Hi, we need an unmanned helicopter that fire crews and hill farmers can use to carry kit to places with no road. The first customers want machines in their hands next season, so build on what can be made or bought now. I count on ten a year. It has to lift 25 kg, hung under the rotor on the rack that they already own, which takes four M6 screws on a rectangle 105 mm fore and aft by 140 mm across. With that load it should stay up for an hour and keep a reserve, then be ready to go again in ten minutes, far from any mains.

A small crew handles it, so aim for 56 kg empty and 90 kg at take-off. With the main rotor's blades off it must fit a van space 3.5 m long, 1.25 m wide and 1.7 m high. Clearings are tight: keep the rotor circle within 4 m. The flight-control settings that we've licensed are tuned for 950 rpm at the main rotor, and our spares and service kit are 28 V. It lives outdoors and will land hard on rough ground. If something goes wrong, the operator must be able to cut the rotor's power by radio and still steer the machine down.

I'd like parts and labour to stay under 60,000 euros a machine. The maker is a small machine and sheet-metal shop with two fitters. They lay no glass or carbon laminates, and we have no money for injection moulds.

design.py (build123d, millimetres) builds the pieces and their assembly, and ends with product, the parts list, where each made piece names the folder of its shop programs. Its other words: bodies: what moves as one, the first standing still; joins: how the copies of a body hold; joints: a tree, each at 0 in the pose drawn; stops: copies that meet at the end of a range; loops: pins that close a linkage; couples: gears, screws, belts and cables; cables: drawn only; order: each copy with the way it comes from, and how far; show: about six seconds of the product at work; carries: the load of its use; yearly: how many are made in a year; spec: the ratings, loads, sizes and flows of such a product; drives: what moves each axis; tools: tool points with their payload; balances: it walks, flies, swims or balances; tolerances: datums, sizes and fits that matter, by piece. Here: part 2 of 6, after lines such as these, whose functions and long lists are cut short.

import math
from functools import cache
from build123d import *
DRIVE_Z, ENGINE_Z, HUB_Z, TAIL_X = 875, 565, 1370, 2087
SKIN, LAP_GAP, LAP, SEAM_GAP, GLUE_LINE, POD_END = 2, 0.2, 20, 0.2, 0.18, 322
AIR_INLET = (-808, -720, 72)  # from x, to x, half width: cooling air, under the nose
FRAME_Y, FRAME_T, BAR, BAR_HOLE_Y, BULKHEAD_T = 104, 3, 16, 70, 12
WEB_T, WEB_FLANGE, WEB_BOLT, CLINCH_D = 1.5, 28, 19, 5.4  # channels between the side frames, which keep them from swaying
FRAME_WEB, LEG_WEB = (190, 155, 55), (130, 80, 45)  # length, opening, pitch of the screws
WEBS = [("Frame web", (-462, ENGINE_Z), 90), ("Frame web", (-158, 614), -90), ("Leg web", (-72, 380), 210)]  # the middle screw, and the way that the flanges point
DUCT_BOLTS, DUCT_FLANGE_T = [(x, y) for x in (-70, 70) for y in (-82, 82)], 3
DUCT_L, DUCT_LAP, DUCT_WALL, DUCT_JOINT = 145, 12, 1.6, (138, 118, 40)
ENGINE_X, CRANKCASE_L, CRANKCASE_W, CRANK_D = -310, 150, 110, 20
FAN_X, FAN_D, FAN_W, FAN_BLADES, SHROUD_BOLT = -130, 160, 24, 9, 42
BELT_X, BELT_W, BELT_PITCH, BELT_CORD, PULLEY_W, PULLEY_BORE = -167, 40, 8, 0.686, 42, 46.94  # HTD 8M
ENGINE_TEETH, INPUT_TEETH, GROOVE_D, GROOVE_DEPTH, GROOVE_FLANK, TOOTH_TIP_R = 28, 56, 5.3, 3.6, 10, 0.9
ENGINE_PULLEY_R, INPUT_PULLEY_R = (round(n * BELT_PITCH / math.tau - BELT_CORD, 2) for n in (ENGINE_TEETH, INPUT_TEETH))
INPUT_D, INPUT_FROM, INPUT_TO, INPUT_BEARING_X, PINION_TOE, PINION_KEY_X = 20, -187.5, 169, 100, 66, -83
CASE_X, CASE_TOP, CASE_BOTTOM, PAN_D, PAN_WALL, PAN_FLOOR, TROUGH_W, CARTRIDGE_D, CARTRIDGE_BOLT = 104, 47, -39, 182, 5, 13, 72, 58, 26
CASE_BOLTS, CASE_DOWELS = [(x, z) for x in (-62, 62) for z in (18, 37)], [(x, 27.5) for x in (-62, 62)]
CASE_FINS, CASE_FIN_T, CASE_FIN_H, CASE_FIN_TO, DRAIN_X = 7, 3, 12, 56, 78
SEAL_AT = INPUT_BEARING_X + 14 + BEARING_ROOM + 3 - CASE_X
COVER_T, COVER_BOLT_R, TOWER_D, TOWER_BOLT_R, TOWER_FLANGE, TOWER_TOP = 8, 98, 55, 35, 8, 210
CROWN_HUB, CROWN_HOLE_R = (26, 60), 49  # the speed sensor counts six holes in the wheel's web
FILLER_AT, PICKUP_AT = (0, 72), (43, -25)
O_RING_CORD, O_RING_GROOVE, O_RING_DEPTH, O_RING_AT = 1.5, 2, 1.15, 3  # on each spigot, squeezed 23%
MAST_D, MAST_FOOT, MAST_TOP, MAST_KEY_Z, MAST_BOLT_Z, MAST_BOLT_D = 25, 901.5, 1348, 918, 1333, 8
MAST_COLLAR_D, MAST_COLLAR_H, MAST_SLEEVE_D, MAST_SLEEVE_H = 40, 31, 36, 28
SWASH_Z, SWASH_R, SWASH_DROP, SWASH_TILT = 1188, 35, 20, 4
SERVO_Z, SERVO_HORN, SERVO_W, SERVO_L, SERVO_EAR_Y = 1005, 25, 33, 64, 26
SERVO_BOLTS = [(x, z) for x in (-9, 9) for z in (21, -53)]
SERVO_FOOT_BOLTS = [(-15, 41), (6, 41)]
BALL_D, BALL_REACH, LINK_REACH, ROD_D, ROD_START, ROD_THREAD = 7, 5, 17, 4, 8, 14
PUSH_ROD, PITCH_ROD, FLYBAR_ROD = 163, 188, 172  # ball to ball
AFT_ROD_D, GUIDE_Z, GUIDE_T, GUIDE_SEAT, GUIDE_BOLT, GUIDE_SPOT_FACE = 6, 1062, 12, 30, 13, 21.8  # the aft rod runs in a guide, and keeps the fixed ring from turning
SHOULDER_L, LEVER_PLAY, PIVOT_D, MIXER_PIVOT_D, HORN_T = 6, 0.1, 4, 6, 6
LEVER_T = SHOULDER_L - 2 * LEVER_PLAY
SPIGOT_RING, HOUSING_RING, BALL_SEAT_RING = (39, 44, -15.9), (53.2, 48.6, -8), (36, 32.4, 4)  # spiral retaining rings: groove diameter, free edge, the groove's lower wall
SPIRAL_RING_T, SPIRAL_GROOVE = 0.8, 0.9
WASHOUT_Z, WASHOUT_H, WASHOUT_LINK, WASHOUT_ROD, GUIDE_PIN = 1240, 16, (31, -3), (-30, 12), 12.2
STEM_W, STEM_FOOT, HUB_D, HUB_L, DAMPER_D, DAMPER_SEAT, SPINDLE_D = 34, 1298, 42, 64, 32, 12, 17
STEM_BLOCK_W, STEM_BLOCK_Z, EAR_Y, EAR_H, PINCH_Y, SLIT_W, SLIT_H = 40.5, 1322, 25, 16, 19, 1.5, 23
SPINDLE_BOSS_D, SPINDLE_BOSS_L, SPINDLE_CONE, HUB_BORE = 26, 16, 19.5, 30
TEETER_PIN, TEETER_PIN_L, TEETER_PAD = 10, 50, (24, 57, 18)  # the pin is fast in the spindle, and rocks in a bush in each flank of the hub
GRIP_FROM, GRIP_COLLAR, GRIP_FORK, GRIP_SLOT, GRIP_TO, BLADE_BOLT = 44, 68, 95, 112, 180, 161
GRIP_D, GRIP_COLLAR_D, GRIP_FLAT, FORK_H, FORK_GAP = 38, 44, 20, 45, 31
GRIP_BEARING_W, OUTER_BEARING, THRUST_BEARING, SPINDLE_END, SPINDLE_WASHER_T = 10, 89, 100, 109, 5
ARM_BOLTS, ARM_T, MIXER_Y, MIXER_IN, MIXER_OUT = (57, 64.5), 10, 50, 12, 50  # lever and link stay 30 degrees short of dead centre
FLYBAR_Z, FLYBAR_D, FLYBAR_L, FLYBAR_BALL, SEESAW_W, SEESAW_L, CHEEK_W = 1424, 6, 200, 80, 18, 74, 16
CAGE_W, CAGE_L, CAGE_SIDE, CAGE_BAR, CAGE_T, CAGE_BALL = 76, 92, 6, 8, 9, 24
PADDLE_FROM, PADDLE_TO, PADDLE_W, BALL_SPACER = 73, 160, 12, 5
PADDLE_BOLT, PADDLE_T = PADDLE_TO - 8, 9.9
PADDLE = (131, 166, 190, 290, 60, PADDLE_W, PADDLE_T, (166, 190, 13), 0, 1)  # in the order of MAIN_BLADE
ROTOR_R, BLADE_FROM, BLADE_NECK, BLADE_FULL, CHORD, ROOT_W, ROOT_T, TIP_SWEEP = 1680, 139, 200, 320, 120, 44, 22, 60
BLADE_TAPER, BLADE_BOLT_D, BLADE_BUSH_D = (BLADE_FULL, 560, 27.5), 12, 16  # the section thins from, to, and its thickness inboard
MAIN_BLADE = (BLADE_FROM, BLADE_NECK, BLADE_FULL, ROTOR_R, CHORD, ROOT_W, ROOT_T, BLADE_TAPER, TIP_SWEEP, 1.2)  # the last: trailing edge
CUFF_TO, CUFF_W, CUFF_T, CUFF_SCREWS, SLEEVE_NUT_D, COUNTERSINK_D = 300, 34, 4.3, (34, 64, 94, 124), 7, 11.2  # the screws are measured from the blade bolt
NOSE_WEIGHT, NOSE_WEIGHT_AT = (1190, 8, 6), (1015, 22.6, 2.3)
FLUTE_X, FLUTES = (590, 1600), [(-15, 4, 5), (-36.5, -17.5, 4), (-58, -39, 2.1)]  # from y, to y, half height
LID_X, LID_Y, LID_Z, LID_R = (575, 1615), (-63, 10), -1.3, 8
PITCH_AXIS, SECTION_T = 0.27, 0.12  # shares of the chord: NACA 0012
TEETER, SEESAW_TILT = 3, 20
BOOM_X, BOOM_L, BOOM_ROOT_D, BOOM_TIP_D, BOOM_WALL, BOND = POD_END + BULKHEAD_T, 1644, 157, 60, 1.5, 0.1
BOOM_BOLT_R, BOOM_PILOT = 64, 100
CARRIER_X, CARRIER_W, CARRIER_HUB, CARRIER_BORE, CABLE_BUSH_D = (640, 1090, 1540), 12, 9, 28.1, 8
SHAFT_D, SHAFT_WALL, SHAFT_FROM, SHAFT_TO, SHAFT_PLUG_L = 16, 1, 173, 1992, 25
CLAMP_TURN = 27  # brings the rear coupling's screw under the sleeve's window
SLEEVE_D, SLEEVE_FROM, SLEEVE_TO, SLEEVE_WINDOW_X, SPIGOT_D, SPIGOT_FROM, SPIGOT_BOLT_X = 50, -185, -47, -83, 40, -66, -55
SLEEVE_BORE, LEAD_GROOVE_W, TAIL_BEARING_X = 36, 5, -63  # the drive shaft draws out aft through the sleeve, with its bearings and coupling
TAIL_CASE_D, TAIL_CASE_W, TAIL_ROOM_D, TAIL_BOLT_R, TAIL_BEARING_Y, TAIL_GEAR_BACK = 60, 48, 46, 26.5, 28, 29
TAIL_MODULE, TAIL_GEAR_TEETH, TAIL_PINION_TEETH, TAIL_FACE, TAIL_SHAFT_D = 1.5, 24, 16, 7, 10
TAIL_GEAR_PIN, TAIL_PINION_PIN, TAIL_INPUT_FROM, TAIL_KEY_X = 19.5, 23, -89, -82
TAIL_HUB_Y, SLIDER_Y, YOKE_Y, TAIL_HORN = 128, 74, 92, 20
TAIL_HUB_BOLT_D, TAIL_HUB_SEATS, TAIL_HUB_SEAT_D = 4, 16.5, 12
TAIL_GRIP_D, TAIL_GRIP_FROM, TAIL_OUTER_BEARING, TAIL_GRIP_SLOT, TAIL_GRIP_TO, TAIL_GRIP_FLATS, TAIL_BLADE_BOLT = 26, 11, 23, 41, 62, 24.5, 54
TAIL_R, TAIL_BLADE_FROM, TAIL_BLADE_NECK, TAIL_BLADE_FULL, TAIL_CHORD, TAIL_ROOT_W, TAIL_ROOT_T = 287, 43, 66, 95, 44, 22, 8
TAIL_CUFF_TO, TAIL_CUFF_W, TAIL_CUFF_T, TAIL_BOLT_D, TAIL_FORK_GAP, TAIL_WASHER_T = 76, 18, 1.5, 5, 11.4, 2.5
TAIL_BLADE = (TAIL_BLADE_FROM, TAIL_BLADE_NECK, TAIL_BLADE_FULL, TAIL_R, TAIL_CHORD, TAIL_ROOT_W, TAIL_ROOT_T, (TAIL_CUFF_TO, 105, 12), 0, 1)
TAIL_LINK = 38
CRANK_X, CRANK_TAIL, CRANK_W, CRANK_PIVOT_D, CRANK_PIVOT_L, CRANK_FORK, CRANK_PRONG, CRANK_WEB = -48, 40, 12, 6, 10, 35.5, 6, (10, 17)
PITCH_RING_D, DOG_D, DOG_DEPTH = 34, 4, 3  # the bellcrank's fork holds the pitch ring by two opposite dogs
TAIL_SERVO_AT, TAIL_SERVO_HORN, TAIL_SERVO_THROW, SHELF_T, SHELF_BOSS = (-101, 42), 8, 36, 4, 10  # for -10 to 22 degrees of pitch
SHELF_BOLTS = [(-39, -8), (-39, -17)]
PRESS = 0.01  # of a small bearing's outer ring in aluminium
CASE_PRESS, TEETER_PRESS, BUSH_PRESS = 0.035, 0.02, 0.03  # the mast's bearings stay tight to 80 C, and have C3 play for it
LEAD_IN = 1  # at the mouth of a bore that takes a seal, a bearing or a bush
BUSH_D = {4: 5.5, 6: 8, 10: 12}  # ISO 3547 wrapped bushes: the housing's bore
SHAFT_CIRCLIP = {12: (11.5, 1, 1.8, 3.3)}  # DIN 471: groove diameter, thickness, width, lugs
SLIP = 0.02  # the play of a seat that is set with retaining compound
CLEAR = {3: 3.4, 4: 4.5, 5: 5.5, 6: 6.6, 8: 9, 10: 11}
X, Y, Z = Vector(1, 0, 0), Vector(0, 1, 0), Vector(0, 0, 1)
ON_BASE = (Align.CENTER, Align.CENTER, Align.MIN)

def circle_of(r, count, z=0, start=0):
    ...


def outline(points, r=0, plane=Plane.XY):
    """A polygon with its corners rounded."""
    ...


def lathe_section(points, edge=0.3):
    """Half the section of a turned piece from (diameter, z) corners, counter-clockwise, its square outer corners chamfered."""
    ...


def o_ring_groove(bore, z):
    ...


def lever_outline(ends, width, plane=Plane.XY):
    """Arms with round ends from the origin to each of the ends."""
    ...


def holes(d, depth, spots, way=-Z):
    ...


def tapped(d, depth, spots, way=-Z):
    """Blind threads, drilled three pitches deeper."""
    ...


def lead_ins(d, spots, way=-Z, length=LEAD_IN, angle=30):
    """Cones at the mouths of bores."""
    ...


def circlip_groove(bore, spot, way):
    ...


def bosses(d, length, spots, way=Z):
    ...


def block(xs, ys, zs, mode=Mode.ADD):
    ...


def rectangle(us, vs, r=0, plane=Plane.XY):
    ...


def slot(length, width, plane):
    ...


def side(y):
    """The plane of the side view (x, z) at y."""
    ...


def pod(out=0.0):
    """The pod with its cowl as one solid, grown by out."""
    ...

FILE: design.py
def make_fan_shroud():
    """z runs forward from the crankcase; the wide end blows over both cylinders."""
    wall, mouth, width, height, skirt, cone, length = 2, FAN_D + 8, 320, 126, 8, 52, 90
    with BuildPart() as shroud:
        for inset, mode in ((0, Mode.ADD), (wall, Mode.SUBTRACT)):
            wide = (width - 3.5 * inset, height - 2 * inset, 30 - inset)
            narrow = (mouth + 2 - 2 * inset, mouth + 2 - 2 * inset, mouth / 2 - inset)
            for z, size in ((-skirt, wide), (4 - inset / 2, wide), (cone - inset / 2, narrow), (length, narrow)):
                with BuildSketch(Plane.XY.offset(z)):
                    RectangleRounded(*size)
            loft(ruled=True, mode=mode)
        block((-CRANKCASE_W / 2, CRANKCASE_W / 2), (wall / 2 - height / 2, height / 2 - wall / 2), (0, 2.5))
        block((-BAR_HOLE_Y - 14, BAR_HOLE_Y + 14), (CRANKCASE_W / 2, height), (-skirt, 14), Mode.SUBTRACT)  # clears the engine's foot
        holes(94, 3, [(0, 0, 0)], Z)
        holes(CLEAR[5], 3, [(x, y) for x in (-SHROUD_BOLT, SHROUD_BOLT) for y in (-SHROUD_BOLT, SHROUD_BOLT)], Z)
    return shroud.part


def duct_place():
    """The duct's flange, on the front web: z points forward and y down."""
    return Plane((WEBS[0][1][0] - WEB_BOLT, 0, ENGINE_Z), x_dir=Y, z_dir=-X).location


def duct_form(stations, out):
    """Each station: its distance from the flange, its drop, the degrees that it is turned down, and the passage's width, height and corner radius."""
    with BuildPart() as form:
        for ahead, drop, turn, width, height, r in stations:
            with BuildSketch(Plane((0, drop, ahead), x_dir=X, z_dir=Z.rotate(Axis.X, -turn))):
                RectangleRounded(width + 2 * out, height + 2 * out, r + out)
        loft(ruled=True)
    return form.part


def make_air_duct():
    """Leads outside air from the scoop to the fan."""
    stations = [(0, 0, 0, FRAME_WEB[1], FRAME_WEB[1], 75), (DUCT_L - DUCT_LAP, 0, 0, *DUCT_JOINT), (DUCT_L, 0, 0, *DUCT_JOINT)]
    with BuildPart() as duct:
        with BuildSketch():
            RectangleRounded(184, 160, 12)
        extrude(amount=DUCT_FLANGE_T)
        add(duct_form(stations, DUCT_WALL))
        add(duct_form(stations, 0), mode=Mode.SUBTRACT)
        holes(CLEAR[4], DUCT_FLANGE_T, [(across, -up, 0) for up, across in DUCT_BOLTS], Z)
    return duct.part


def make_air_scoop():
    """Glued over the end of the duct; its mouth follows the skin round the inlet under the nose."""
    inlet, mouth = duct_place().position.X - sum(AIR_INLET[:2]) / 2, (2 * AIR_INLET[2], AIR_INLET[1] - AIR_INLET[0], 6)
    socket = [size + sides * (DUCT_WALL + 0.15) for size, sides in zip(DUCT_JOINT, (2, 2, 1))]
    stations = [(DUCT_L - DUCT_LAP, 0, 0, *socket), (DUCT_L + 2, 0, 0, *socket), (inlet - 30, 55, 60, mouth[0], 115, 15), (inlet, 120, 90, *mouth), (inlet, 185, 90, *mouth)]
    with BuildPart() as scoop:
        add(duct_form(stations, DUCT_WALL))
        add(duct_form(stations, 0), mode=Mode.SUBTRACT)
        add(duct_place().inverse() * Pos(0, 0, 1.5) * pod(-SKIN), mode=Mode.INTERSECT)
    return scoop.part


def pulley_outline(r, count):
    """HTD 8M: round-bottomed grooves with flanks that open outward, and rounded tips."""
    centre, flank = Vector(r - GROOVE_DEPTH + GROOVE_D / 2, 0), X.rotate(Axis.Z, GROOVE_FLANK)
    foot = centre + Y.rotate(Axis.Z, GROOVE_FLANK) * (GROOVE_D / 2)
    mouth = foot + flank * GROOVE_DEPTH
    with BuildSketch() as groove:
        with BuildLine():
            Polyline(foot, mouth, (mouth.X, -mouth.Y), (foot.X, -foot.Y))
            ThreePointArc((foot.X, -foot.Y), (r - GROOVE_DEPTH, 0), foot)
        make_face()
    with BuildSketch() as rim:
        Circle(r)
        with PolarLocations(0, count):
            add(groove.sketch, mode=Mode.SUBTRACT)
        fillet([v for v in rim.vertices() if abs(math.hypot(v.X, v.Y) - r) < 0.01], TOOTH_TIP_R)
    return rim.sketch


def make_input_pulley():
    with BuildPart() as pulley:
        extrude(pulley_outline(INPUT_PULLEY_R, INPUT_TEETH), PULLEY_W, Z)
        holes(PULLEY_BORE, PULLEY_W, [(0, 0)], Z)  # shrunk on the freewheel
        lead_ins(PULLEY_BORE, [(0, 0)], Z)
        holes(32, PULLEY_W, circle_of(46, 6), Z)
    return pulley.part


# ---------------------------------------------------------------- main gearbox
def ring(bore, outside, length, edge=0.3):
    with BuildPart() as sleeve:
        revolve(lathe_section([(bore, 0), (outside, 0), (outside, length), (bore, length)], edge), Axis.Z)
    return sleeve.part


def cartridge_bolts(x):
    return [(x, y, z) for y in (-CARTRIDGE_BOLT, CARTRIDGE_BOLT) for z in (-CARTRIDGE_BOLT, CARTRIDGE_BOLT)]


def make_gearbox_case():
    under, half = PAN_FLOOR - 4, TROUGH_W / 2
    with BuildPart() as case:
        with BuildSketch(Plane.XY.offset(under)):
            Circle(PAN_D / 2 + PAN_WALL)
            Rectangle(2 * CASE_X, TROUGH_W)
            with Locations(*[(x, 0) for x, _ in CASE_BOLTS[::2]]):
                Rectangle(14, 2 * FRAME_Y)
            with PolarLocations(COVER_BOLT_R - 12, 6, 30):
                Circle(17.5)
            offset(amount=10.5)
            offset(amount=-10.5)
        extrude(amount=CASE_TOP - under)
        block((-CASE_X, CASE_X), (-half, half), (CASE_BOTTOM, under))
        with Locations(((CASE_FIN_TO - CASE_X) / 2, 0, CASE_BOTTOM - CASE_FIN_H)), GridLocations(0, (TROUGH_W - CASE_FIN_T) / (CASE_FINS - 1), 1, CASE_FINS):
            Box(CASE_X + CASE_FIN_TO, CASE_FIN_T, CASE_FIN_H, align=ON_BASE)
        holes(PAN_D, CASE_TOP - PAN_FLOOR, [(0, 0, CASE_TOP)])
        lead_ins(PAN_D, [(0, 0, CASE_TOP)])
        extrude(rectangle((-PAN_D / 2 + 5, PAN_D / 2 - 5), (6.5 - half, half - 6.5), 11, Plane.XY.offset(CASE_BOTTOM + 8)), -CASE_BOTTOM + PAN_FLOOR, Z, mode=Mode.SUBTRACT)
        for hand in (-1, 1):
            holes(CARTRIDGE_D, 32, [(hand * CASE_X, 0, 0)], X * -hand)
            lead_ins(CARTRIDGE_D, [(hand * CASE_X, 0, 0)], X * -hand)
            tapped(5, 11, cartridge_bolts(hand * CASE_X), X * -hand)
            holes(4, 10, [(x, hand * FRAME_Y, z) for x, z in CASE_DOWELS], Y * -hand)
            tapped(6, 15, [(x, hand * FRAME_Y, z) for x, z in CASE_BOLTS], Y * -hand)
        tapped(5, 11, circle_of(COVER_BOLT_R, 6, CASE_TOP, 30))
        holes(10, 8, [(DRAIN_X, 0, CASE_BOTTOM)], Z)  # drain
    return case.part


def servo_station(k):
    """The output axis of swash servo k, in the plane of its push rod."""
    return Rot(0, 0, 120 * k) * Pos(SWASH_R + SERVO_HORN, 0, SERVO_Z)


def make_gearbox_cover():
    spigot, rim = PAN_D - 0.06, 2 * FRAME_Y - 1
    with BuildPart() as cover:
        revolve(lathe_section([(TOWER_D, 0), (spigot - 8, 0), (spigot - 8, -6), (spigot, -6), (spigot, 0), (rim, 0), (rim, COVER_T), (TOWER_D, COVER_T)], 0.5), Axis.Z)
        o_ring_groove(PAN_D, -O_RING_AT)
        holes(CLEAR[5], COVER_T, circle_of(COVER_BOLT_R, 6, 0, 30), Z)
        feet = [(servo_station(k) * Pos(x, y, -SERVO_Z)).position for k in range(3) for x, y in SERVO_FOOT_BOLTS]
        holes(5, COVER_T, circle_of(TOWER_BOLT_R, 6, 0, 30) + feet, Z)
        holes(10, COVER_T, [FILLER_AT], Z)
        holes(8, COVER_T, [PICKUP_AT], Z)
    return cover.part


def guide_bolts():
    return [(GUIDE_SEAT, y, GUIDE_Z - DRIVE_Z) for y in (-GUIDE_BOLT, GUIDE_BOLT)]


def make_mast_tower():
    foot, seat, top, flange = CASE_TOP, CASE_TOP + COVER_T, TOWER_TOP, 2 * TOWER_BOLT_R + 13
    with BuildPart() as tower:
        revolve(lathe_section([(47 - CASE_PRESS, foot), (TOWER_D - 0.04, foot), (TOWER_D - 0.04, seat), (flange, seat), (flange, seat + TOWER_FLANGE), (TOWER_D, seat + TOWER_FLANGE), (TOWER_D, top),
                               (47 - CASE_PRESS, top), (47 - CASE_PRESS, top - 12), (43, top - 12), (43, CROWN_HUB[1] + 16), (47 - CASE_PRESS, CROWN_HUB[1] + 16)], 0.5), Axis.Z)
        o_ring_groove(TOWER_D, seat - O_RING_AT)
        holes(CLEAR[5], TOWER_FLANGE, circle_of(TOWER_BOLT_R, 6, seat, 30), Z)
        holes(7, GUIDE_SEAT - GUIDE_SPOT_FACE, guide_bolts(), -X)
        holes(4, GUIDE_SEAT, guide_bolts(), -X)
    return tower.part


def make_bearing_cartridge():
    """z runs outward from the case's end face: a 6204 from inside, a lip seal from outside."""
    shoulder, end = SEAL_AT - 3, SEAL_AT + 7.5
    with BuildPart() as cartridge:
        revolve(lathe_section([(47, -8), (CARTRIDGE_D - 0.04, -8), (CARTRIDGE_D - 0.04, 0), (86, 0), (86, 6), (56, 6), (56, end), (40, end), (40, SEAL_AT), (37, SEAL_AT), (37, shoulder), (47, shoulder)], 0.5), Axis.Z)
        o_ring_groove(CARTRIDGE_D, -O_RING_AT)
        holes(CLEAR[5], 6, [(y, z) for _, y, z in cartridge_bolts(0)], Z)
    return cartridge.part


def keyseat(length, width, floor, z, hand=1):
    extrude(slot(length, width, Plane((hand * floor, 0, z), x_dir=Z, z_dir=X * hand)), width, mode=Mode.SUBTRACT)


def make_input_shaft():
    with BuildPart() as shaft:
        revolve(lathe_section([(0, INPUT_FROM), (INPUT_D - SLIP, INPUT_FROM), (INPUT_D - SLIP, INPUT_TO), (0, INPUT_TO)]), Axis.Z)
        for z in (BELT_X, PINION_KEY_X):
            keyseat(28, 6, INPUT_D / 2 - 3.5, z)  # DIN 6885
        tapped(8, 20, [(0, 0, INPUT_FROM)], Z)
    return shaft.part


def make_mast():
    with BuildPart() as mast:
        revolve(lathe_section([(0, 0), (MAST_D - SLIP, 0), (MAST_D - SLIP, MAST_TOP - MAST_FOOT), (0, MAST_TOP - MAST_FOOT)]), Axis.Z)
        for hand in (-1, 1):
            keyseat(28, 8, MAST_D / 2 - 4, MAST_KEY_Z - MAST_FOOT, hand)  # DIN 6885
        holes(MAST_BOLT_D, MAST_D, [(-MAST_D / 2, 0, MAST_BOLT_Z - MAST_FOOT)], X)
        tapped(10, 22, [(0, 0, 0)], Z)
    return mast.part


def make_seal_sleeve():
    return ring(INPUT_D + 0.1, 25, -BELT_X - PULLEY_W / 2 - INPUT_BEARING_X - 14)


def make_input_spacer():
    return ring(INPUT_D + 0.4, 24, INPUT_BEARING_X + PINION_TOE, 0)


def make_mast_washer():
    return ring(CLEAR[10], 38, 4)


def make_mast_collar():
    with BuildPart() as collar:
        revolve(lathe_section([(MAST_D + 0.05, 0), (31, 0), (31, 2), (MAST_COLLAR_D, 2), (MAST_COLLAR_D, MAST_COLLAR_H), (MAST_D + 0.05, MAST_COLLAR_H)], 0.5), Axis.Z)
        holes(6, MAST_COLLAR_D, [(0, -MAST_COLLAR_D / 2, 10)], Y)
    return collar.part


def make_mast_sleeve():
    return ring(MAST_D + 0.1, MAST_SLEEVE_D, MAST_SLEEVE_H, 1)


def make_servo_bracket():
    foot, middle, back = DRIVE_Z + CASE_TOP + COVER_T - SERVO_Z, -16, SERVO_EAR_Y + 8
    with BuildPart() as bracket:
        extrude(rectangle((-25, 17), (foot, 28), 0, side(SERVO_EAR_Y)), 8, Y)
        fillet(bracket.edges().filter_by(Axis.Y).group_by(Axis.Z)[-1], 6)
        block((-25, 14), (back, back + 14), (foot, foot + 8))
        extrude(rectangle((-SERVO_W / 2 - 0.3, SERVO_W), (middle - SERVO_L / 2 - 0.3, middle + SERVO_L / 2 + 0.3), 3.3, side(SERVO_EAR_Y)), 8, Y, mode=Mode.SUBTRACT)
        holes(4, 8, [(x, SERVO_EAR_Y, z) for x, z in SERVO_BOLTS], Y)
        holes(CLEAR[5], 8, [(x, y, foot) for x, y in SERVO_FOOT_BOLTS], Z)
    return bracket.part


# ---------------------------------------------------------------- swashplate and washout
def star(d, arms, plane):
    """A ring's outline with flat-ended arms for the link balls."""
    reach = SWASH_R - BALL_REACH
    with BuildSketch(plane) as sketch:
        Circle(d / 2)
        with PolarLocations(reach - 5, arms):
            Rectangle(10, 9)
        offset(amount=4.5)
        offset(amount=-4.5)
    return sketch.sketch


def spiral_groove(floor, edge, z):
    revolve(rectangle((floor / 2, edge / 2), (z, z + SPIRAL_GROOVE), 0, Plane.XZ), Axis.Z, mode=Mode.SUBTRACT)


def swash_ring_blank():
    with BuildPart() as blank:
        revolve(lathe_section([(36, -17.5), (40 - SLIP, -17.5), (40 - SLIP, -8), (43, -8), (43, -4), (62, -4), (62, 4), (42, 4), (42, 6.5), (35 + SLIP, 6.5), (35 + SLIP, -4), (33.5, -4), (33.5, -6), (36, -6)]), Axis.Z)
    return blank.part


def make_turning_swash_ring():
    with BuildPart() as swash:
        add(swash_ring_blank())
        extrude(star(48, 4, Plane.XY), 20, both=True, mode=Mode.INTERSECT)
        spiral_groove(*SPIGOT_RING)
        spiral_groove(*BALL_SEAT_RING)
        for spot in circle_of(SWASH_R - BALL_REACH, 4):
            tapped(3, 7, [spot], -Vector(spot).normalized())
    return swash.part


def make_fixed_swash_ring():
    with BuildPart() as swash:
        extrude(star(57, 3, Plane.XY.offset(-5.5)), SWASH_DROP - 1.5, -Z)
        holes(52 + SLIP, 9.5, [(0, 0, -5.5)])
        spiral_groove(*HOUSING_RING)
        holes(46, SWASH_DROP, [(0, 0, -8)])
        for spot in circle_of(SWASH_R - BALL_REACH, 3):
            holes(3, 9, [Vector(spot) - Z * SWASH_DROP], -Vector(spot).normalized())
    return swash.part


def make_drag_eye():
    """The aft push rod's lower end, hinged on the servo's horn"""
    with BuildPart() as eye:
        extrude(rectangle((-4.5, 4.5), (-4.5, LINK_REACH + 2), 2, Plane.XZ), BALL_REACH - LEVER_PLAY, both=True)
        holes(BUSH_D[PIVOT_D], 2 * BALL_REACH, [(0, -BALL_REACH, 0)], Y)
        tapped(ROD_D, 12, [(0, 0, LINK_REACH + 2)])
    return eye.part


def control_rod(centres):
    with BuildPart() as rod:
        Cylinder(ROD_D / 2, centres - 2 * ROD_START)
    return rod.part


def make_push_rod():
    return control_rod(PUSH_ROD)


def make_aft_push_rod():
    end = PUSH_ROD / 2 - ROD_START
    half = [(AFT_ROD_D, end - ROD_THREAD - 2), (ROD_D, end - ROD_THREAD - 2), (ROD_D, end), (0, end)]
    with BuildPart() as rod:
        revolve(lathe_section([(d, -z) for d, z in half[::-1]] + half), Axis.Z)
    return rod.part


def make_rod_guide():
    side_y, jaw, reach = GUIDE_BOLT + 6, GUIDE_BOLT - 5.5, 47
    with BuildPart() as guide:
        with BuildSketch() as plan:
            half = [(21.5, side_y), (GUIDE_SEAT, side_y), (GUIDE_SEAT, jaw), (reach, jaw)]
            Polygon(*[(x, -y) for x, y in half], *half[::-1], align=None)
            fillet([v for v in plan.vertices() if v.X >= GUIDE_SEAT], 1.7)
            Circle(TOWER_D / 2, mode=Mode.SUBTRACT)
            with Locations((reach, 0)):
                SlotOverall(2 * (reach - GUIDE_SEAT) + 1, AFT_ROD_D + 0.2, mode=Mode.SUBTRACT)
        extrude(amount=GUIDE_T / 2, both=True)
        holes(CLEAR[4], GUIDE_SEAT, [(x, y, 0) for x, y, _ in guide_bolts()], -X)
    return guide.part


def make_pitch_rod():
    return control_rod(PITCH_ROD)


def make_flybar_rod():
    return control_rod(FLYBAR_ROD)


def guide_pins(z):
    return [(GUIDE_PIN, GUIDE_PIN, z), (-GUIDE_PIN, -GUIDE_PIN, z)]


def make_washout_base():
    with BuildPart() as base:
        with BuildSketch():
            RectangleRounded(STEM_W, STEM_W + 2, 5)
        extrude(amount=WASHOUT_H / 2, both=True)
        holes(MAST_D + 0.06, WASHOUT_H, [(0, 0, WASHOUT_H / 2)])
        holes(4.2, WASHOUT_H, guide_pins(WASHOUT_H / 2))
        holes(3, STEM_W + 2, [(0, -STEM_W / 2 - 1, 0)], Y)
    return base.part


def make_washout_arm():
    with BuildPart() as arm:
        extrude(lever_outline([WASHOUT_LINK, WASHOUT_ROD], 10, Plane.XZ), LEVER_T, Y)
        holes(BUSH_D[PIVOT_D], LEVER_T, [(0, 0, 0), (WASHOUT_LINK[0], 0, WASHOUT_LINK[1])], Y)
        holes(3, LEVER_T, [(WASHOUT_ROD[0], 0, WASHOUT_ROD[1])], Y)
    return arm.part


def make_washout_knuckle():
    with BuildPart() as knuckle:
        revolve(lathe_section([(0, -5), (10, -5), (10, STEM_W / 2 + 1), (0, STEM_W / 2 + 1)], 0.5), Axis.Z)
        tapped(3, 7, [(0, 0, STEM_W / 2 + 1)])
        holes(ROD_D, 10, [(-5, 0, 0)], X)
    return knuckle.part


# ---------------------------------------------------------------- rotor head
def seesaw_floor():
    """The floor of the hub's fork, which the see-saw meets."""
    tilt = math.radians(SEESAW_TILT)
    return round(FLYBAR_Z - HUB_Z - (SEESAW_W / 2 + CHEEK_W / 2 * math.sin(tilt)) / math.cos(tilt), 1)


def pinch_screws():
    """The seat and the way out of each screw that clamps the hub's slit foot on the mast."""
    return [(Vector(hand * STEM_W / 2, hand * PINCH_Y, STEM_FOOT + EAR_H / 2 - HUB_Z), X * hand) for hand in (-1, 1)]


def make_rotor_hub():
    foot, pivot, cheek = STEM_FOOT - HUB_Z, FLYBAR_Z - HUB_Z, SEESAW_W / 2 + LEVER_PLAY
    pad_l, pad_w, pad_h = TEETER_PAD
    on_barrel = lambda sketch: [v for v in sketch.vertices() if abs(math.hypot(v.X, v.Y) - HUB_D / 2) < 0.01 and abs(v.Y) > 1]
    with BuildPart() as hub:
        with BuildSketch(Plane.YZ) as end_view:
            Circle(HUB_D / 2)
            Rectangle(STEM_W, -foot, align=(Align.CENTER, Align.MAX))
            Rectangle(CHEEK_W, pivot, align=(Align.CENTER, Align.MIN))
            fillet(on_barrel(end_view), 9)
            with Locations((0, pivot)):
                Circle(CHEEK_W / 2)
            with Locations((0, foot + EAR_H / 2)):
                RectangleRounded(2 * EAR_Y, EAR_H, 3)
            fillet([v for v in end_view.vertices() if abs(v.Y - foot - EAR_H) < 0.01 and abs(v.X) < STEM_W / 2 + 0.01], 4.5)
        extrude(amount=HUB_L / 2, both=True)
        with BuildSketch(Plane.YZ) as pads:
            Circle(HUB_D / 2)
            Rectangle(pad_w, pad_h)
            fillet(on_barrel(pads), 4.5)
        extrude(amount=pad_l / 2, both=True)
        with BuildSketch(Plane.XZ):
            for hand in (-1, 1):
                with Locations((hand * (STEM_BLOCK_W / 2 + 50), -HUB_D / 2 - 50), (hand * (STEM_W / 2 + 50), STEM_BLOCK_Z - HUB_Z - 50), (hand * (cheek + LEVER_T + 50), HUB_D / 2 + 50)):
                    RectangleRounded(100, 100, 9)
        extrude(amount=HUB_D, both=True, mode=Mode.SUBTRACT)
        block((-cheek, cheek), (-HUB_D, HUB_D), (seesaw_floor(), 2 * pivot), Mode.SUBTRACT)
        holes(HUB_BORE, HUB_L, [(-HUB_L / 2, 0, 0)], X)
        holes(BUSH_D[TEETER_PIN], pad_w, [(0, -pad_w / 2, 0)], Y)
        for hand in (-1, 1):
            holes(DAMPER_D, DAMPER_SEAT, [(hand * HUB_L / 2, 0, 0)], X * -hand)
            lead_ins(DAMPER_D, [(hand * HUB_L / 2, 0, 0)], X * -hand)
            lead_ins(BUSH_D[TEETER_PIN], [(0, hand * pad_w / 2, 0)], Y * -hand)
            circlip_groove(BUSH_D[TEETER_PIN], Y * (hand * (TEETER_PIN_L / 2 + LEVER_PLAY)), Y * hand)
        holes(MAST_D, MAST_TOP - STEM_FOOT + 1, [(0, 0, foot)], Z)
        lead_ins(MAST_D, [(0, 0, foot)], Z)
        holes(MAST_BOLT_D, STEM_BLOCK_W, [(-STEM_BLOCK_W / 2, 0, MAST_BOLT_Z - HUB_Z)], X)
        holes(BUSH_D[PIVOT_D], HUB_L, [(-HUB_L / 2, 0, pivot)], X)
        holes(4 + SLIP, 12, guide_pins(foot), Z)
        for seat, out in pinch_screws():
            holes(CLEAR[6], STEM_W / 2, [seat], -out)
            holes(6, STEM_W, [seat], -out)
        block((-SLIT_W / 2, SLIT_W / 2), (-EAR_Y, EAR_Y), (foot, foot + SLIT_H), Mode.SUBTRACT)
    return hub.part


def spindle_blank(journal):
    half = [(SPINDLE_BOSS_D, SPINDLE_BOSS_L / 2), (journal, SPINDLE_CONE), (journal, SPINDLE_END), (0, SPINDLE_END)]
    with BuildPart() as blank:
        revolve(lathe_section([(d, -z) for d, z in half[::-1]] + half), Axis.Z)
    return blank.part


def make_spindle():
    with BuildPart() as spindle:
        add(spindle_blank(SPINDLE_D - SLIP))
        holes(TEETER_PIN - TEETER_PRESS, SPINDLE_BOSS_D, [(0, -SPINDLE_BOSS_D / 2, 0)], Y)
        for hand in (-1, 1):
            tapped(10, 26, [(0, 0, hand * SPINDLE_END)], Z * -hand)
    return spindle.part


def make_damper_spacer():
    length = GRIP_FROM - HUB_L / 2 - 4
    with BuildPart() as spacer:
        revolve(lathe_section([(SPINDLE_D + 0.1, 0), (28, 0), (28, 2), (21, 2), (21, length), (SPINDLE_D + 0.1, length)]), Axis.Z)
    return spacer.part


def make_spindle_washer():
    return ring(10.5, 26, SPINDLE_WASHER_T)


def grip_blank():
    fork, inner = math.ceil(math.hypot(FORK_H, GRIP_D)) - 3, GRIP_FROM + GRIP_BEARING_W
    with BuildPart() as blank:
        revolve(lathe_section([(30 - PRESS, GRIP_FROM), (GRIP_COLLAR_D, GRIP_FROM), (GRIP_COLLAR_D, GRIP_COLLAR), (GRIP_D - 1, GRIP_COLLAR + 8), (GRIP_D - 1, GRIP_FORK - 2), (fork, GRIP_FORK + 4), (fork, GRIP_TO),
                               (30.6, GRIP_TO), (30.6, THRUST_BEARING + 4), (30 - PRESS, THRUST_BEARING + 3), (30 - PRESS, OUTER_BEARING), (0, OUTER_BEARING), (0, inner), (30 - PRESS, inner)], 0.5), Axis.Z)
        holes(25, GRIP_TO, [(0, 0, 0)], Z)
    return blank.part


def make_blade_grip():
    """z runs along the blade from the mast, y toward the leading edge."""
    with BuildPart() as grip:
        add(grip_blank())
        for hand in (-1, 1):
            block((hand * FORK_H / 2, hand * FORK_H), (-GRIP_D, GRIP_D), (GRIP_COLLAR + 8, GRIP_TO), Mode.SUBTRACT)
        with BuildSketch(Plane.YZ):
            with Locations((0, GRIP_COLLAR + 8)):
                Rectangle(2 * GRIP_D, GRIP_TO, align=(Align.CENTER, Align.MIN))
            with Locations((0, BLADE_BOLT - 100.5)):
                SlotCenterToCenter(200, GRIP_D, 90, mode=Mode.SUBTRACT)
        extrude(amount=FORK_H, both=True, mode=Mode.SUBTRACT)
        extrude(rectangle((-FORK_GAP / 2, FORK_GAP / 2), (GRIP_SLOT, 2 * GRIP_TO), 4.5, Plane.XZ), GRIP_D, both=True, mode=Mode.SUBTRACT)
        block((-ARM_T / 2 - 0.06, ARM_T / 2 + 0.06), (GRIP_FLAT, GRIP_D), (0, GRIP_COLLAR + 8), Mode.SUBTRACT)  # the pitch arm's seat
        holes(BLADE_BOLT_D, FORK_H, [(-FORK_H / 2, 0, BLADE_BOLT)], X)
        holes(4, 10, [(0, GRIP_FLAT, z) for z in ARM_BOLTS], -Y)
    return grip.part


def make_pitch_arm():
    face, pad = BALL_REACH + LEVER_T + LEVER_PLAY, GRIP_FLAT + 6
    with BuildPart() as arm:
        with BuildSketch() as plan:
            Polygon((GRIP_FROM + 1, GRIP_FLAT), (GRIP_COLLAR + 2, GRIP_FLAT), (GRIP_COLLAR + 2, pad), (GRIP_FROM + 5, pad), (face + 15, MIXER_Y + 5), (face, MIXER_Y + 5), (face, MIXER_Y - 5), (face + 5, MIXER_Y - 7), align=None)
            fillet(plan.vertices().sort_by_distance((GRIP_FROM + 5, pad))[0], 4.5)
        extrude(amount=ARM_T / 2, both=True)
        holes(CLEAR[4], 6, [(x, GRIP_FLAT, 0) for x in ARM_BOLTS], Y)
        tapped(5, 11, [(face, MIXER_Y, 0)], X)
    return arm.part


def make_mixing_lever():
    with BuildPart() as lever:
        extrude(slot(MIXER_IN + MIXER_OUT + 9, 13, Plane((BALL_REACH, (MIXER_OUT - MIXER_IN) / 2, 0), x_dir=Y, z_dir=X)), LEVER_T)
        holes(BUSH_D[MIXER_PIVOT_D], LEVER_T, [(BALL_REACH, 0, 0)], X)
        holes(3, LEVER_T, [(BALL_REACH, y, 0) for y in (-MIXER_IN, MIXER_OUT)], X)
    return lever.part


def make_seesaw():
    with BuildPart() as seesaw:
        Box(SEESAW_W, SEESAW_L, SEESAW_W)
        holes(FLYBAR_D + 1.5, SEESAW_L, [(0, -SEESAW_L / 2, 0)], Y)
        for hand in (-1, 1):
            holes(13 - PRESS, 5, [(0, hand * SEESAW_L / 2, 0)], Y * -hand)
            holes(10, 6, [(0, hand * SEESAW_L / 2, 0)], Y * -hand)
            lead_ins(13 - PRESS, [(0, hand * SEESAW_L / 2, 0)], Y * -hand, LEAD_IN / 2)
        holes(3, SEESAW_W, [(-SEESAW_W / 2, 0, 0)], X)
    return seesaw.part


def cage_pins(z):
    return [(0, hand * (CAGE_L - CAGE_BAR) / 2, z) for hand in (-1, 1)]


def make_flybar_cage():
    with BuildPart() as cage:
        with BuildSketch():
            RectangleRounded(CAGE_W, CAGE_L, 15)
            RectangleRounded(CAGE_W - 2 * CAGE_SIDE, CAGE_L - 2 * CAGE_BAR, 9, mode=Mode.SUBTRACT)
        extrude(amount=CAGE_T / 2, both=True)
        holes(FLYBAR_D + 0.1, CAGE_L, [(0, -CAGE_L / 2, 0)], Y)
        holes(2, CAGE_T, cage_pins(CAGE_T / 2))
        for hand in (-1, 1):
            holes(3, CAGE_SIDE + 1, [(hand * CAGE_W / 2, -hand * CAGE_BALL, 0)], X * -hand)
    return cage.part


def make_flybar():
    with BuildPart() as bar:
        bosses(FLYBAR_D - SLIP, FLYBAR_L, [(0, -FLYBAR_L / 2, 0)], Y)
        holes(2, FLYBAR_D, cage_pins(FLYBAR_D / 2))
        holes(3, FLYBAR_D, [(-FLYBAR_D / 2, y, 0) for y in (-FLYBAR_BALL, FLYBAR_BALL)], X)
    return bar.part


def make_flybar_fork():
    half, jaw = PADDLE_W / 2, PADDLE_TO - 36
    with BuildPart() as fork:
        with BuildSketch(Plane.YZ) as profile:
            Polygon((PADDLE_FROM, -half), (jaw - 24, -half), (jaw - 6, -10), (PADDLE_TO, -10), (PADDLE_TO, 10), (jaw - 6, 10), (jaw - 24, half), (PADDLE_FROM, half), align=None)
            fillet([v for v in profile.vertices() if PADDLE_FROM < v.X < PADDLE_TO], 20)
            with Locations((PADDLE_TO, 0)):
                SlotOverall(2 * (PADDLE_TO - jaw), 10, mode=Mode.SUBTRACT)
        extrude(amount=half, both=True)
        holes(FLYBAR_D + 0.1, FLYBAR_L / 2 - PADDLE_FROM + 1, [(0, PADDLE_FROM, 0)], Y)
        holes(CLEAR[3], PADDLE_W, [(-half, FLYBAR_BALL, 0)], X)
        holes(CLEAR[4], 20, [(0, PADDLE_BOLT, 10)])
    return fork.part


def make_flybar_paddle():
    with BuildPart() as paddle:
        add(rotor_blade(PADDLE))
        holes(CLEAR[4], PADDLE_T, [(PADDLE_BOLT, 0, PADDLE_T / 2)])
    return paddle.part


def aerofoil(x, chord, thick, edge):
    """A symmetric NACA section across the blade at x, leading edge toward +y, with a blunt trailing edge."""
    shares = [(k / 12) ** 2 for k in range(13)]
    upper = [((PITCH_AXIS - s) * chord, 5 * thick * (0.2969 * s**0.5 - 0.126 * s - 0.3516 * s**2 + 0.2843 * s**3 - 0.1036 * s**4) + s * edge / 2) for s in shares]
    points = [Vector(x, y, z) for y, z in upper[::-1] + [(y, -z) for y, z in upper[1:]]]
    return Face(Wire([Edge.make_spline(points, parameters=list(range(len(points)))), Edge.make_line(points[-1], points[0])]))


def blade_sections(start, neck, full, tip, chord, root_w, root_t, taper, sweep, edge):
    (thick_to, thin_from, thick), thin = taper, SECTION_T * chord
    return [aerofoil(x, chord, t, edge) for x, t in ((start - 1, thick), (thick_to, thick), (thin_from, thin), (tip + 1, thin))]


def rotor_blade(sizes):
    start, neck, full, tip, chord, root_w, root_t, _, sweep, _ = sizes
    nose, tail = PITCH_AXIS * chord + 1, (PITCH_AXIS - 1) * chord - 1
    with BuildPart() as blade:
        loft(blade_sections(*sizes), ruled=True)
        for hand in (-1, 1):
            block((0, tip), (-chord, chord), (hand * root_t / 2, hand * root_t), Mode.SUBTRACT)
        with BuildSketch() as plan:
            Polygon((start, -root_w / 2), (neck - 2, -root_w / 2), (full + 2, tail), (tip, tail), *([(tip, tail + chord / 6)] if sweep else []), (tip - sweep, nose), (full + 2, nose), (neck - 2, root_w / 2), (start, root_w / 2), align=None)
            fillet(plan.vertices().group_by(Axis.X)[1], root_w)
            fillet(plan.vertices().group_by(Axis.X)[0], root_w / 3)
        extrude(amount=chord, both=True, mode=Mode.INTERSECT)
    return blade.part


def flutes():
    for *ys, half in FLUTES:
        extrude(rectangle(FLUTE_X, ys, LID_R), half, both=True, mode=Mode.SUBTRACT)


def nose_pocket():
    length, width, _ = NOSE_WEIGHT
    return slot(length + width + 1, width + 0.4, Plane(NOSE_WEIGHT_AT))


def cuff_screws(z, bolt=0):
    return [(bolt + x, 0, z) for x in CUFF_SCREWS]


def make_main_blade():
    with BuildPart() as blade:
        add(rotor_blade(MAIN_BLADE))
        extrude(nose_pocket(), -ROOT_T, mode=Mode.SUBTRACT)  # the epoxy that fills it flush is left out
        extrude(rectangle(LID_X, LID_Y, LID_R, Plane.XY.offset(LID_Z)), ROOT_T, -Z, mode=Mode.SUBTRACT)
        flutes()
        holes(BLADE_BUSH_D, ROOT_T, [(BLADE_BOLT, 0, ROOT_T / 2)])
        holes(SLEEVE_NUT_D, ROOT_T, cuff_screws(ROOT_T / 2, BLADE_BOLT))
    return blade.part


def make_blade_lid():  # closes the flutes, so that the blade is a tube in torsion
    xs, ys = ((low + BOND, high - BOND) for low, high in (LID_X, LID_Y))
    with BuildPart() as lid:
        loft(blade_sections(*MAIN_BLADE)[2:], ruled=True)
        extrude(rectangle(xs, ys, LID_R, Plane.XY.offset(LID_Z - BOND)), ROOT_T, -Z, mode=Mode.INTERSECT)
        flutes()
    return lid.part


def make_nose_weight():
    with BuildPart() as weight:
        Box(*NOSE_WEIGHT)
    return weight.part


def make_root_plate():
    with BuildPart() as plate:
        extrude(slot(CUFF_TO - BLADE_FROM, CUFF_W, Plane(((BLADE_FROM + CUFF_TO) / 2 - BLADE_BOLT, 0, 0))), CUFF_T)
        holes(BLADE_BUSH_D, CUFF_T, [(0, 0)], Z)
        holes(SLEEVE_NUT_D, CUFF_T, cuff_screws(0), Z)
        lead_ins(SLEEVE_NUT_D, cuff_screws(CUFF_T), -Z, (COUNTERSINK_D - SLEEVE_NUT_D) / 2, 45)
    return plate.part


def make_blade_bush():
    return ring(BLADE_BOLT_D, BLADE_BUSH_D - 2 * SLIP, ROOT_T + 2 * CUFF_T)


# ---------------------------------------------------------------- boom
def boom_d(x, inset=0):
    """The boom's diameter at x."""
    return round(BOOM_ROOT_D + (BOOM_TIP_D - BOOM_ROOT_D) * (x - BOOM_X) / BOOM_L - 2 * inset, 2)


def boom_seat(x):
    return boom_d(x, BOOM_WALL + BOND)


def make_boom_half():
    root, tip = BOOM_ROOT_D / 2, BOOM_TIP_D / 2
    with BuildPart() as half:
        revolve(outline([(0, root - BOOM_WALL), (BOOM_L, tip - BOOM_WALL), (BOOM_L, tip), (0, root)]), Axis.X, 180)
        block((0.2, BOOM_L), (-root, root), (0.09, root), Mode.INTERSECT)  # gaps to the bulkhead and at the weld's root
    return half.part

def make_boom_root_ring():
    lap, hollow, opening = 35, 148, BOOM_PILOT - 8
    with BuildPart() as flange:
        revolve(lathe_section([(opening, -4), (BOOM_PILOT - 0.4, -4), (BOOM_PILOT - 0.4, 0), (boom_seat(BOOM_X), 0), (boom_seat(BOOM_X + lap), lap), (hollow, lap), (hollow, 10), (opening, 10)], 0.5), Axis.Z)
        holes(6, 10, circle_of(BOOM_BOLT_R, 6), Z)
    return flange.part


def lead_hole_r(x):
    return round(boom_seat(x)) / 2 - 10


def carrier_blank(x):
    rim = round(boom_seat(x)) - 5
    with BuildPart() as blank:
        revolve(lathe_section([(CARRIER_BORE, 0), (boom_seat(x), 0), (boom_seat(x + CARRIER_W), CARRIER_W), (rim, CARRIER_W), (rim, CARRIER_HUB),
                               (CARRIER_BORE + 2 * LEAD_IN, CARRIER_HUB), (CARRIER_BORE, CARRIER_HUB - LEAD_IN)]), Axis.Z)
    return blank.part


def shaft_carrier(x):
    """A disc bonded into the boom. A shaft bearing slides into its O-ring from behind; a bush takes the servo lead."""
    rim, hole_r = round(boom_seat(x)) - 5, round((boom_seat(x) + 28) / 4)
    with BuildPart() as carrier:
        add(carrier_blank(x))
        holes(CARRIER_BORE + 2 * O_RING_DEPTH, O_RING_GROOVE, [(0, 0, (CARRIER_HUB + O_RING_GROOVE) / 2)])
        holes(min(hole_r - 4, (rim - 28) // 2 - 8), CARRIER_W, circle_of(hole_r, 6, 0, 30), Z)
        holes(CABLE_BUSH_D, CARRIER_W, [(-lead_hole_r(x), 0, 0)], Z)
    return carrier.part


def make_front_carrier():
    return shaft_carrier(CARRIER_X[0])


def make_middle_carrier():
    return shaft_carrier(CARRIER_X[1])


def make_rear_carrier():
    return shaft_carrier(CARRIER_X[2])


def make_tail_drive_shaft():
    return ring(SHAFT_D - 2 * SHAFT_WALL, SHAFT_D - SLIP, SHAFT_TO - SHAFT_FROM, 0)


def make_shaft_plug():  # keeps the tube round under a coupling's clamp
    d = SHAFT_D - 2 * SHAFT_WALL - BOND
    with BuildPart() as plug:
        revolve(lathe_section([(0, 0), (d, 0), (d, SHAFT_PLUG_L), (0, SHAFT_PLUG_L)], 0.5), Axis.Z)
    return plug.part


# ---------------------------------------------------------------- tail
def sleeve_blank():
    end = BOOM_X + BOOM_L - TAIL_X
    with BuildPart() as blank:
        revolve(lathe_section([(SLEEVE_BORE, SLEEVE_FROM), (boom_seat(TAIL_X + SLEEVE_FROM), SLEEVE_FROM), (boom_seat(TAIL_X + end), end), (SLEEVE_D, end), (SLEEVE_D, SLEEVE_TO), (SPIGOT_D, SLEEVE_TO),
                               (SPIGOT_D, SPIGOT_FROM - 0.5), (SLEEVE_BORE, SPIGOT_FROM - 0.5)], 0.5), Axis.Z)
    return blank.part


def make_tail_sleeve():  # of steel: it is also the trim weight that brings the centre of gravity under the mast
    with BuildPart() as sleeve:
        add(sleeve_blank())
        extrude(rectangle((-9, 9), (SLEEVE_WINDOW_X - 14, SLEEVE_WINDOW_X + 14), 5, Plane.XZ), SLEEVE_D, both=True, mode=Mode.SUBTRACT)  # to reach the coupling
        block((-SLEEVE_D, -SLEEVE_D / 2 - 0.1), (-LEAD_GROOVE_W / 2, LEAD_GROOVE_W / 2), (SLEEVE_FROM, SLEEVE_TO), Mode.SUBTRACT)  # the servo's lead passes outside, away from the shaft
        for way in (X, Y):
            holes(CLEAR[4], SLEEVE_D, [Z * SPIGOT_BOLT_X - way * (SLEEVE_D / 2)], way)
    return sleeve.part


def tail_cover_bolts(y):
    return [(x, y, z) for x, z, _ in circle_of(TAIL_BOLT_R, 4, 0, 45)]


def make_tail_case():
    half = TAIL_CASE_W / 2
    with BuildPart() as case:
        with BuildSketch(Plane.XZ) as profile:
            Circle(TAIL_CASE_D / 2)
            Rectangle(-SLEEVE_TO, TAIL_CASE_W, align=(Align.MAX, Align.CENTER))
            fillet([v for v in profile.vertices() if SLEEVE_TO < v.X < 0], 9)
        extrude(amount=half, both=True)
        bosses(SPIGOT_D - 0.04, SLEEVE_TO - SPIGOT_FROM, [(SLEEVE_TO, 0, 0)], -X)
        holes(TAIL_ROOM_D, TAIL_CASE_W, [(0, -half, 0)], Y)
        holes(22 - PRESS, -SPIGOT_FROM - TAIL_GEAR_BACK, [(SPIGOT_FROM, 0, 0)], X)
        holes(19, -SPIGOT_FROM, [(SPIGOT_FROM, 0, 0)], X)
        lead_ins(22 - PRESS, [(SPIGOT_FROM, 0, 0)], X, LEAD_IN / 2)
        circlip_groove(22, (TAIL_BEARING_X, 0, 0), -X)
        for way in (Y, Z):
            holes(4, SPIGOT_D, [X * SPIGOT_BOLT_X - way * (SPIGOT_D / 2)], way)
        for hand in (-1, 1):
            tapped(3, 7, tail_cover_bolts(hand * half), Y * -hand)
            lead_ins(TAIL_ROOM_D, [(0, hand * half, 0)], Y * -hand, LEAD_IN / 2)
        tapped(4, 9, [(x, half, z) for x, z in SHELF_BOLTS], -Y)
    return case.part


def make_tail_cover():
    seat = TAIL_BEARING_Y + 6 - TAIL_CASE_W / 2
    with BuildPart() as cover:
        revolve(lathe_section([(22 - PRESS, -3), (TAIL_ROOM_D - 0.04, -3), (TAIL_ROOM_D - 0.04, 0), (TAIL_CASE_D, 0), (TAIL_CASE_D, 4), (34, 4), (28, seat + 2), (18, seat + 2), (18, seat), (22 - PRESS, seat)], 0.5), Axis.Z)
        holes(CLEAR[3], 4, circle_of(TAIL_BOLT_R, 4, 0, 45), Z)
    return cover.part


def make_tail_input_shaft():
    d, toe, pin = TAIL_SHAFT_D - SLIP, -10, Y.rotate(Axis.Z, -CLAMP_TURN)
    with BuildPart() as shaft:
        revolve(lathe_section([(0, TAIL_INPUT_FROM), (d, TAIL_INPUT_FROM), (d, toe), (0, toe)]), Axis.Z)
        holes(3, 2 * d, [Z * -TAIL_GEAR_PIN - pin * d], pin)
        keyseat(10, 3, TAIL_SHAFT_D / 2 - 1.8, TAIL_KEY_X, -1)  # DIN 6885
    return shaft.part


def make_tail_rotor_shaft():
    d, start, end = TAIL_SHAFT_D - SLIP, -TAIL_BEARING_Y - 7, TAIL_HUB_Y + 11
    with BuildPart() as shaft:
        revolve(lathe_section([(0, start), (d, start), (d, end), (0, end)]), Axis.Z)
        holes(3, 2 * d, [(-d, 0, TAIL_PINION_PIN)], X)
        holes(TAIL_HUB_BOLT_D, 2 * d, [(-d, 0, TAIL_HUB_Y)], X)
    return shaft.part


def make_tail_bearing_spacer():
    return ring(18.5, 21.9, -TAIL_BEARING_X - TAIL_GEAR_BACK - 12)


def make_tail_pinion_spacer():
    return ring(TAIL_SHAFT_D + 0.2, 13, TAIL_BEARING_Y + 12.4, 0)


def make_tail_hub():
    seat, end = TAIL_GRIP_FROM, TAIL_OUTER_BEARING + 11
    half = [(20, seat - 2), (10.4, seat - 2), (10.4, seat), (8 - SLIP, seat), (8 - SLIP, end), (0, end)]
    with BuildPart() as hub:
        revolve(lathe_section([(d, -z) for d, z in half[::-1]] + half), Axis.Z)
        holes(TAIL_SHAFT_D, 20, [(0, -10, 0)], Y)
        holes(TAIL_HUB_BOLT_D, 20, [(-10, 0, 0)], X)
        for hand in (-1, 1):
            holes(TAIL_HUB_SEAT_D, 3, [(hand * TAIL_HUB_SEATS / 2, 0, 0)], X * hand)
            tapped(4, 10, [(0, 0, hand * end)], Z * -hand)
    return hub.part


def tail_grip_blank():
    start, disc, seat = TAIL_GRIP_FROM, 2 * TAIL_HORN + 9, TAIL_OUTER_BEARING
    with BuildPart() as blank:
        revolve(lathe_section([(16 - PRESS, start), (disc, start), (disc, start + 5), (TAIL_GRIP_D, start + 5), (TAIL_GRIP_D, TAIL_GRIP_TO), (16.5, TAIL_GRIP_TO), (16.5, seat + 8.5), (16 - PRESS, seat + 8),
                               (16 - PRESS, seat), (13, seat), (13, start + 5), (16 - PRESS, start + 5)]), Axis.Z)
    return blank.part


def make_tail_grip():
    r = TAIL_GRIP_D / 2
    with BuildPart() as grip:
        add(tail_grip_blank())
        with BuildSketch():
            Circle(r + 0.5)
            with Locations((TAIL_HORN / 2, 0)):
                SlotCenterToCenter(TAIL_HORN, 8)
            offset(amount=4.5)
            offset(amount=-4.5)
        extrude(amount=TAIL_GRIP_TO, mode=Mode.INTERSECT)
        block((-r, r), (-TAIL_FORK_GAP / 2, TAIL_FORK_GAP / 2), (TAIL_GRIP_SLOT, TAIL_GRIP_TO), Mode.SUBTRACT)
        for hand in (-1, 1):
            block((-r, r), (hand * TAIL_GRIP_FLATS / 2, hand * 2 * r), (TAIL_GRIP_SLOT + 5, TAIL_GRIP_TO), Mode.SUBTRACT)
        holes(TAIL_BOLT_D, 2 * r, [(0, -r, TAIL_BLADE_BOLT)], Y)
        holes(3, 5, [(TAIL_HORN, 0, TAIL_GRIP_FROM)], Z)
    return grip.part


def make_tail_grip_washer():
    return ring(CLEAR[4], 14, TAIL_WASHER_T, 0)


def make_tail_blade():
    with BuildPart() as blade:
        add(rotor_blade(TAIL_BLADE))
        holes(TAIL_BOLT_D, TAIL_ROOT_T, [(TAIL_BLADE_BOLT, 0, TAIL_ROOT_T / 2)])
    return blade.part


def make_tail_root_plate():
    with BuildPart() as plate:
        extrude(rectangle((TAIL_BLADE_FROM, TAIL_CUFF_TO), (-TAIL_CUFF_W / 2, TAIL_CUFF_W / 2), 6), TAIL_CUFF_T, Z)
        holes(TAIL_BOLT_D, TAIL_CUFF_T, [(TAIL_BLADE_BOLT, 0)], Z)
    return plate.part


def slider_blank():
    yoke, bore, disc = YOKE_Y - SLIDER_Y, TAIL_SHAFT_D + 0.03, 2 * TAIL_HORN + 10
    with BuildPart() as blank:
        revolve(lathe_section([(bore, -6), (12 - SLIP, -6), (12 - SLIP, 3), (15.2, 3), (15.2, yoke - 4), (disc, yoke - 4), (disc, yoke + 4), (bore, yoke + 4)], 0), Axis.Z)
    return blank.part


def make_tail_pitch_slider():
    yoke, (groove, thickness, *_) = YOKE_Y - SLIDER_Y, SHAFT_CIRCLIP[12]
    with BuildPart() as slider:
        add(slider_blank())
        revolve(rectangle((groove / 2, groove), (-3.1 - thickness, -3), 0, Plane.XZ), Axis.Z, mode=Mode.SUBTRACT)
        with BuildSketch(Plane.XY.offset(yoke)) as plan:
            Circle(8)
            RectangleRounded(2 * TAIL_HORN + 9, 9.6, 1)
            fillet([v for v in plan.vertices() if abs(v.X) < 8], 4.5)
        extrude(amount=2 * yoke, both=True, mode=Mode.INTERSECT)
        holes(3, 10, [(x, -5, yoke) for x in (-TAIL_HORN, TAIL_HORN)], Y)
    return slider.part


def make_tail_pitch_ring():
    """The upper dog stands in a hole, which keeps the ring from turning; the lower in a slot, for the swing of the fork."""
    floor = PITCH_RING_D / 2 - DOG_DEPTH - 0.3
    with BuildPart() as collar:
        bosses(PITCH_RING_D, 10.5, [(0, 6, 0)], -Y)
        holes(24 + SLIP, 9, [(0, 6, 0)], -Y)
        holes(21, 10.5, [(0, 6, 0)], -Y)
        circlip_groove(24, (0, 3, 0), Y)
        holes(DOG_D + 0.1, PITCH_RING_D, [(0, 0, floor)], Z)
        extrude(slot(DOG_D + 2.1, DOG_D + 0.1, Plane.XY.offset(-floor)), -PITCH_RING_D, mode=Mode.SUBTRACT)
    return collar.part


def make_tail_pitch_link():
    with BuildPart() as link:
        extrude(slot(TAIL_LINK + 9, 9, Plane((TAIL_LINK / 2, 0, 0))), LEVER_T)
        holes(BUSH_D[PIVOT_D], LEVER_T, [(0, 0), (TAIL_LINK, 0)], Z)
    return link.part


def make_tail_bellcrank():
    """About its pivot, with z = 0 level with the tail rotor's shaft."""
    under, thickness, half = SHELF_T / 2 + LEVER_PLAY, CRANK_PIVOT_L - 2 * LEVER_PLAY, CRANK_FORK / 2 + CRANK_PRONG
    length = CRANK_W - CRANK_X
    with BuildPart() as crank:
        extrude(lever_outline([(-CRANK_X, 0), (0, -CRANK_TAIL)], CRANK_W), half, both=True)
        for zs in ((-half, under), (under + thickness, half)):
            block((-CRANK_W, CRANK_WEB[0]), (-length, length), zs, Mode.SUBTRACT)
        block((CRANK_WEB[1], length), (-CRANK_W, CRANK_W), (-CRANK_FORK / 2, CRANK_FORK / 2), Mode.SUBTRACT)
        holes(BUSH_D[CRANK_PIVOT_D], thickness, [(0, 0, under)], Z)
        holes(3, thickness, [(0, -CRANK_TAIL, under)], Z)
        holes(6, 2 * half, [(-CRANK_X, 0, half)])
    return crank.part
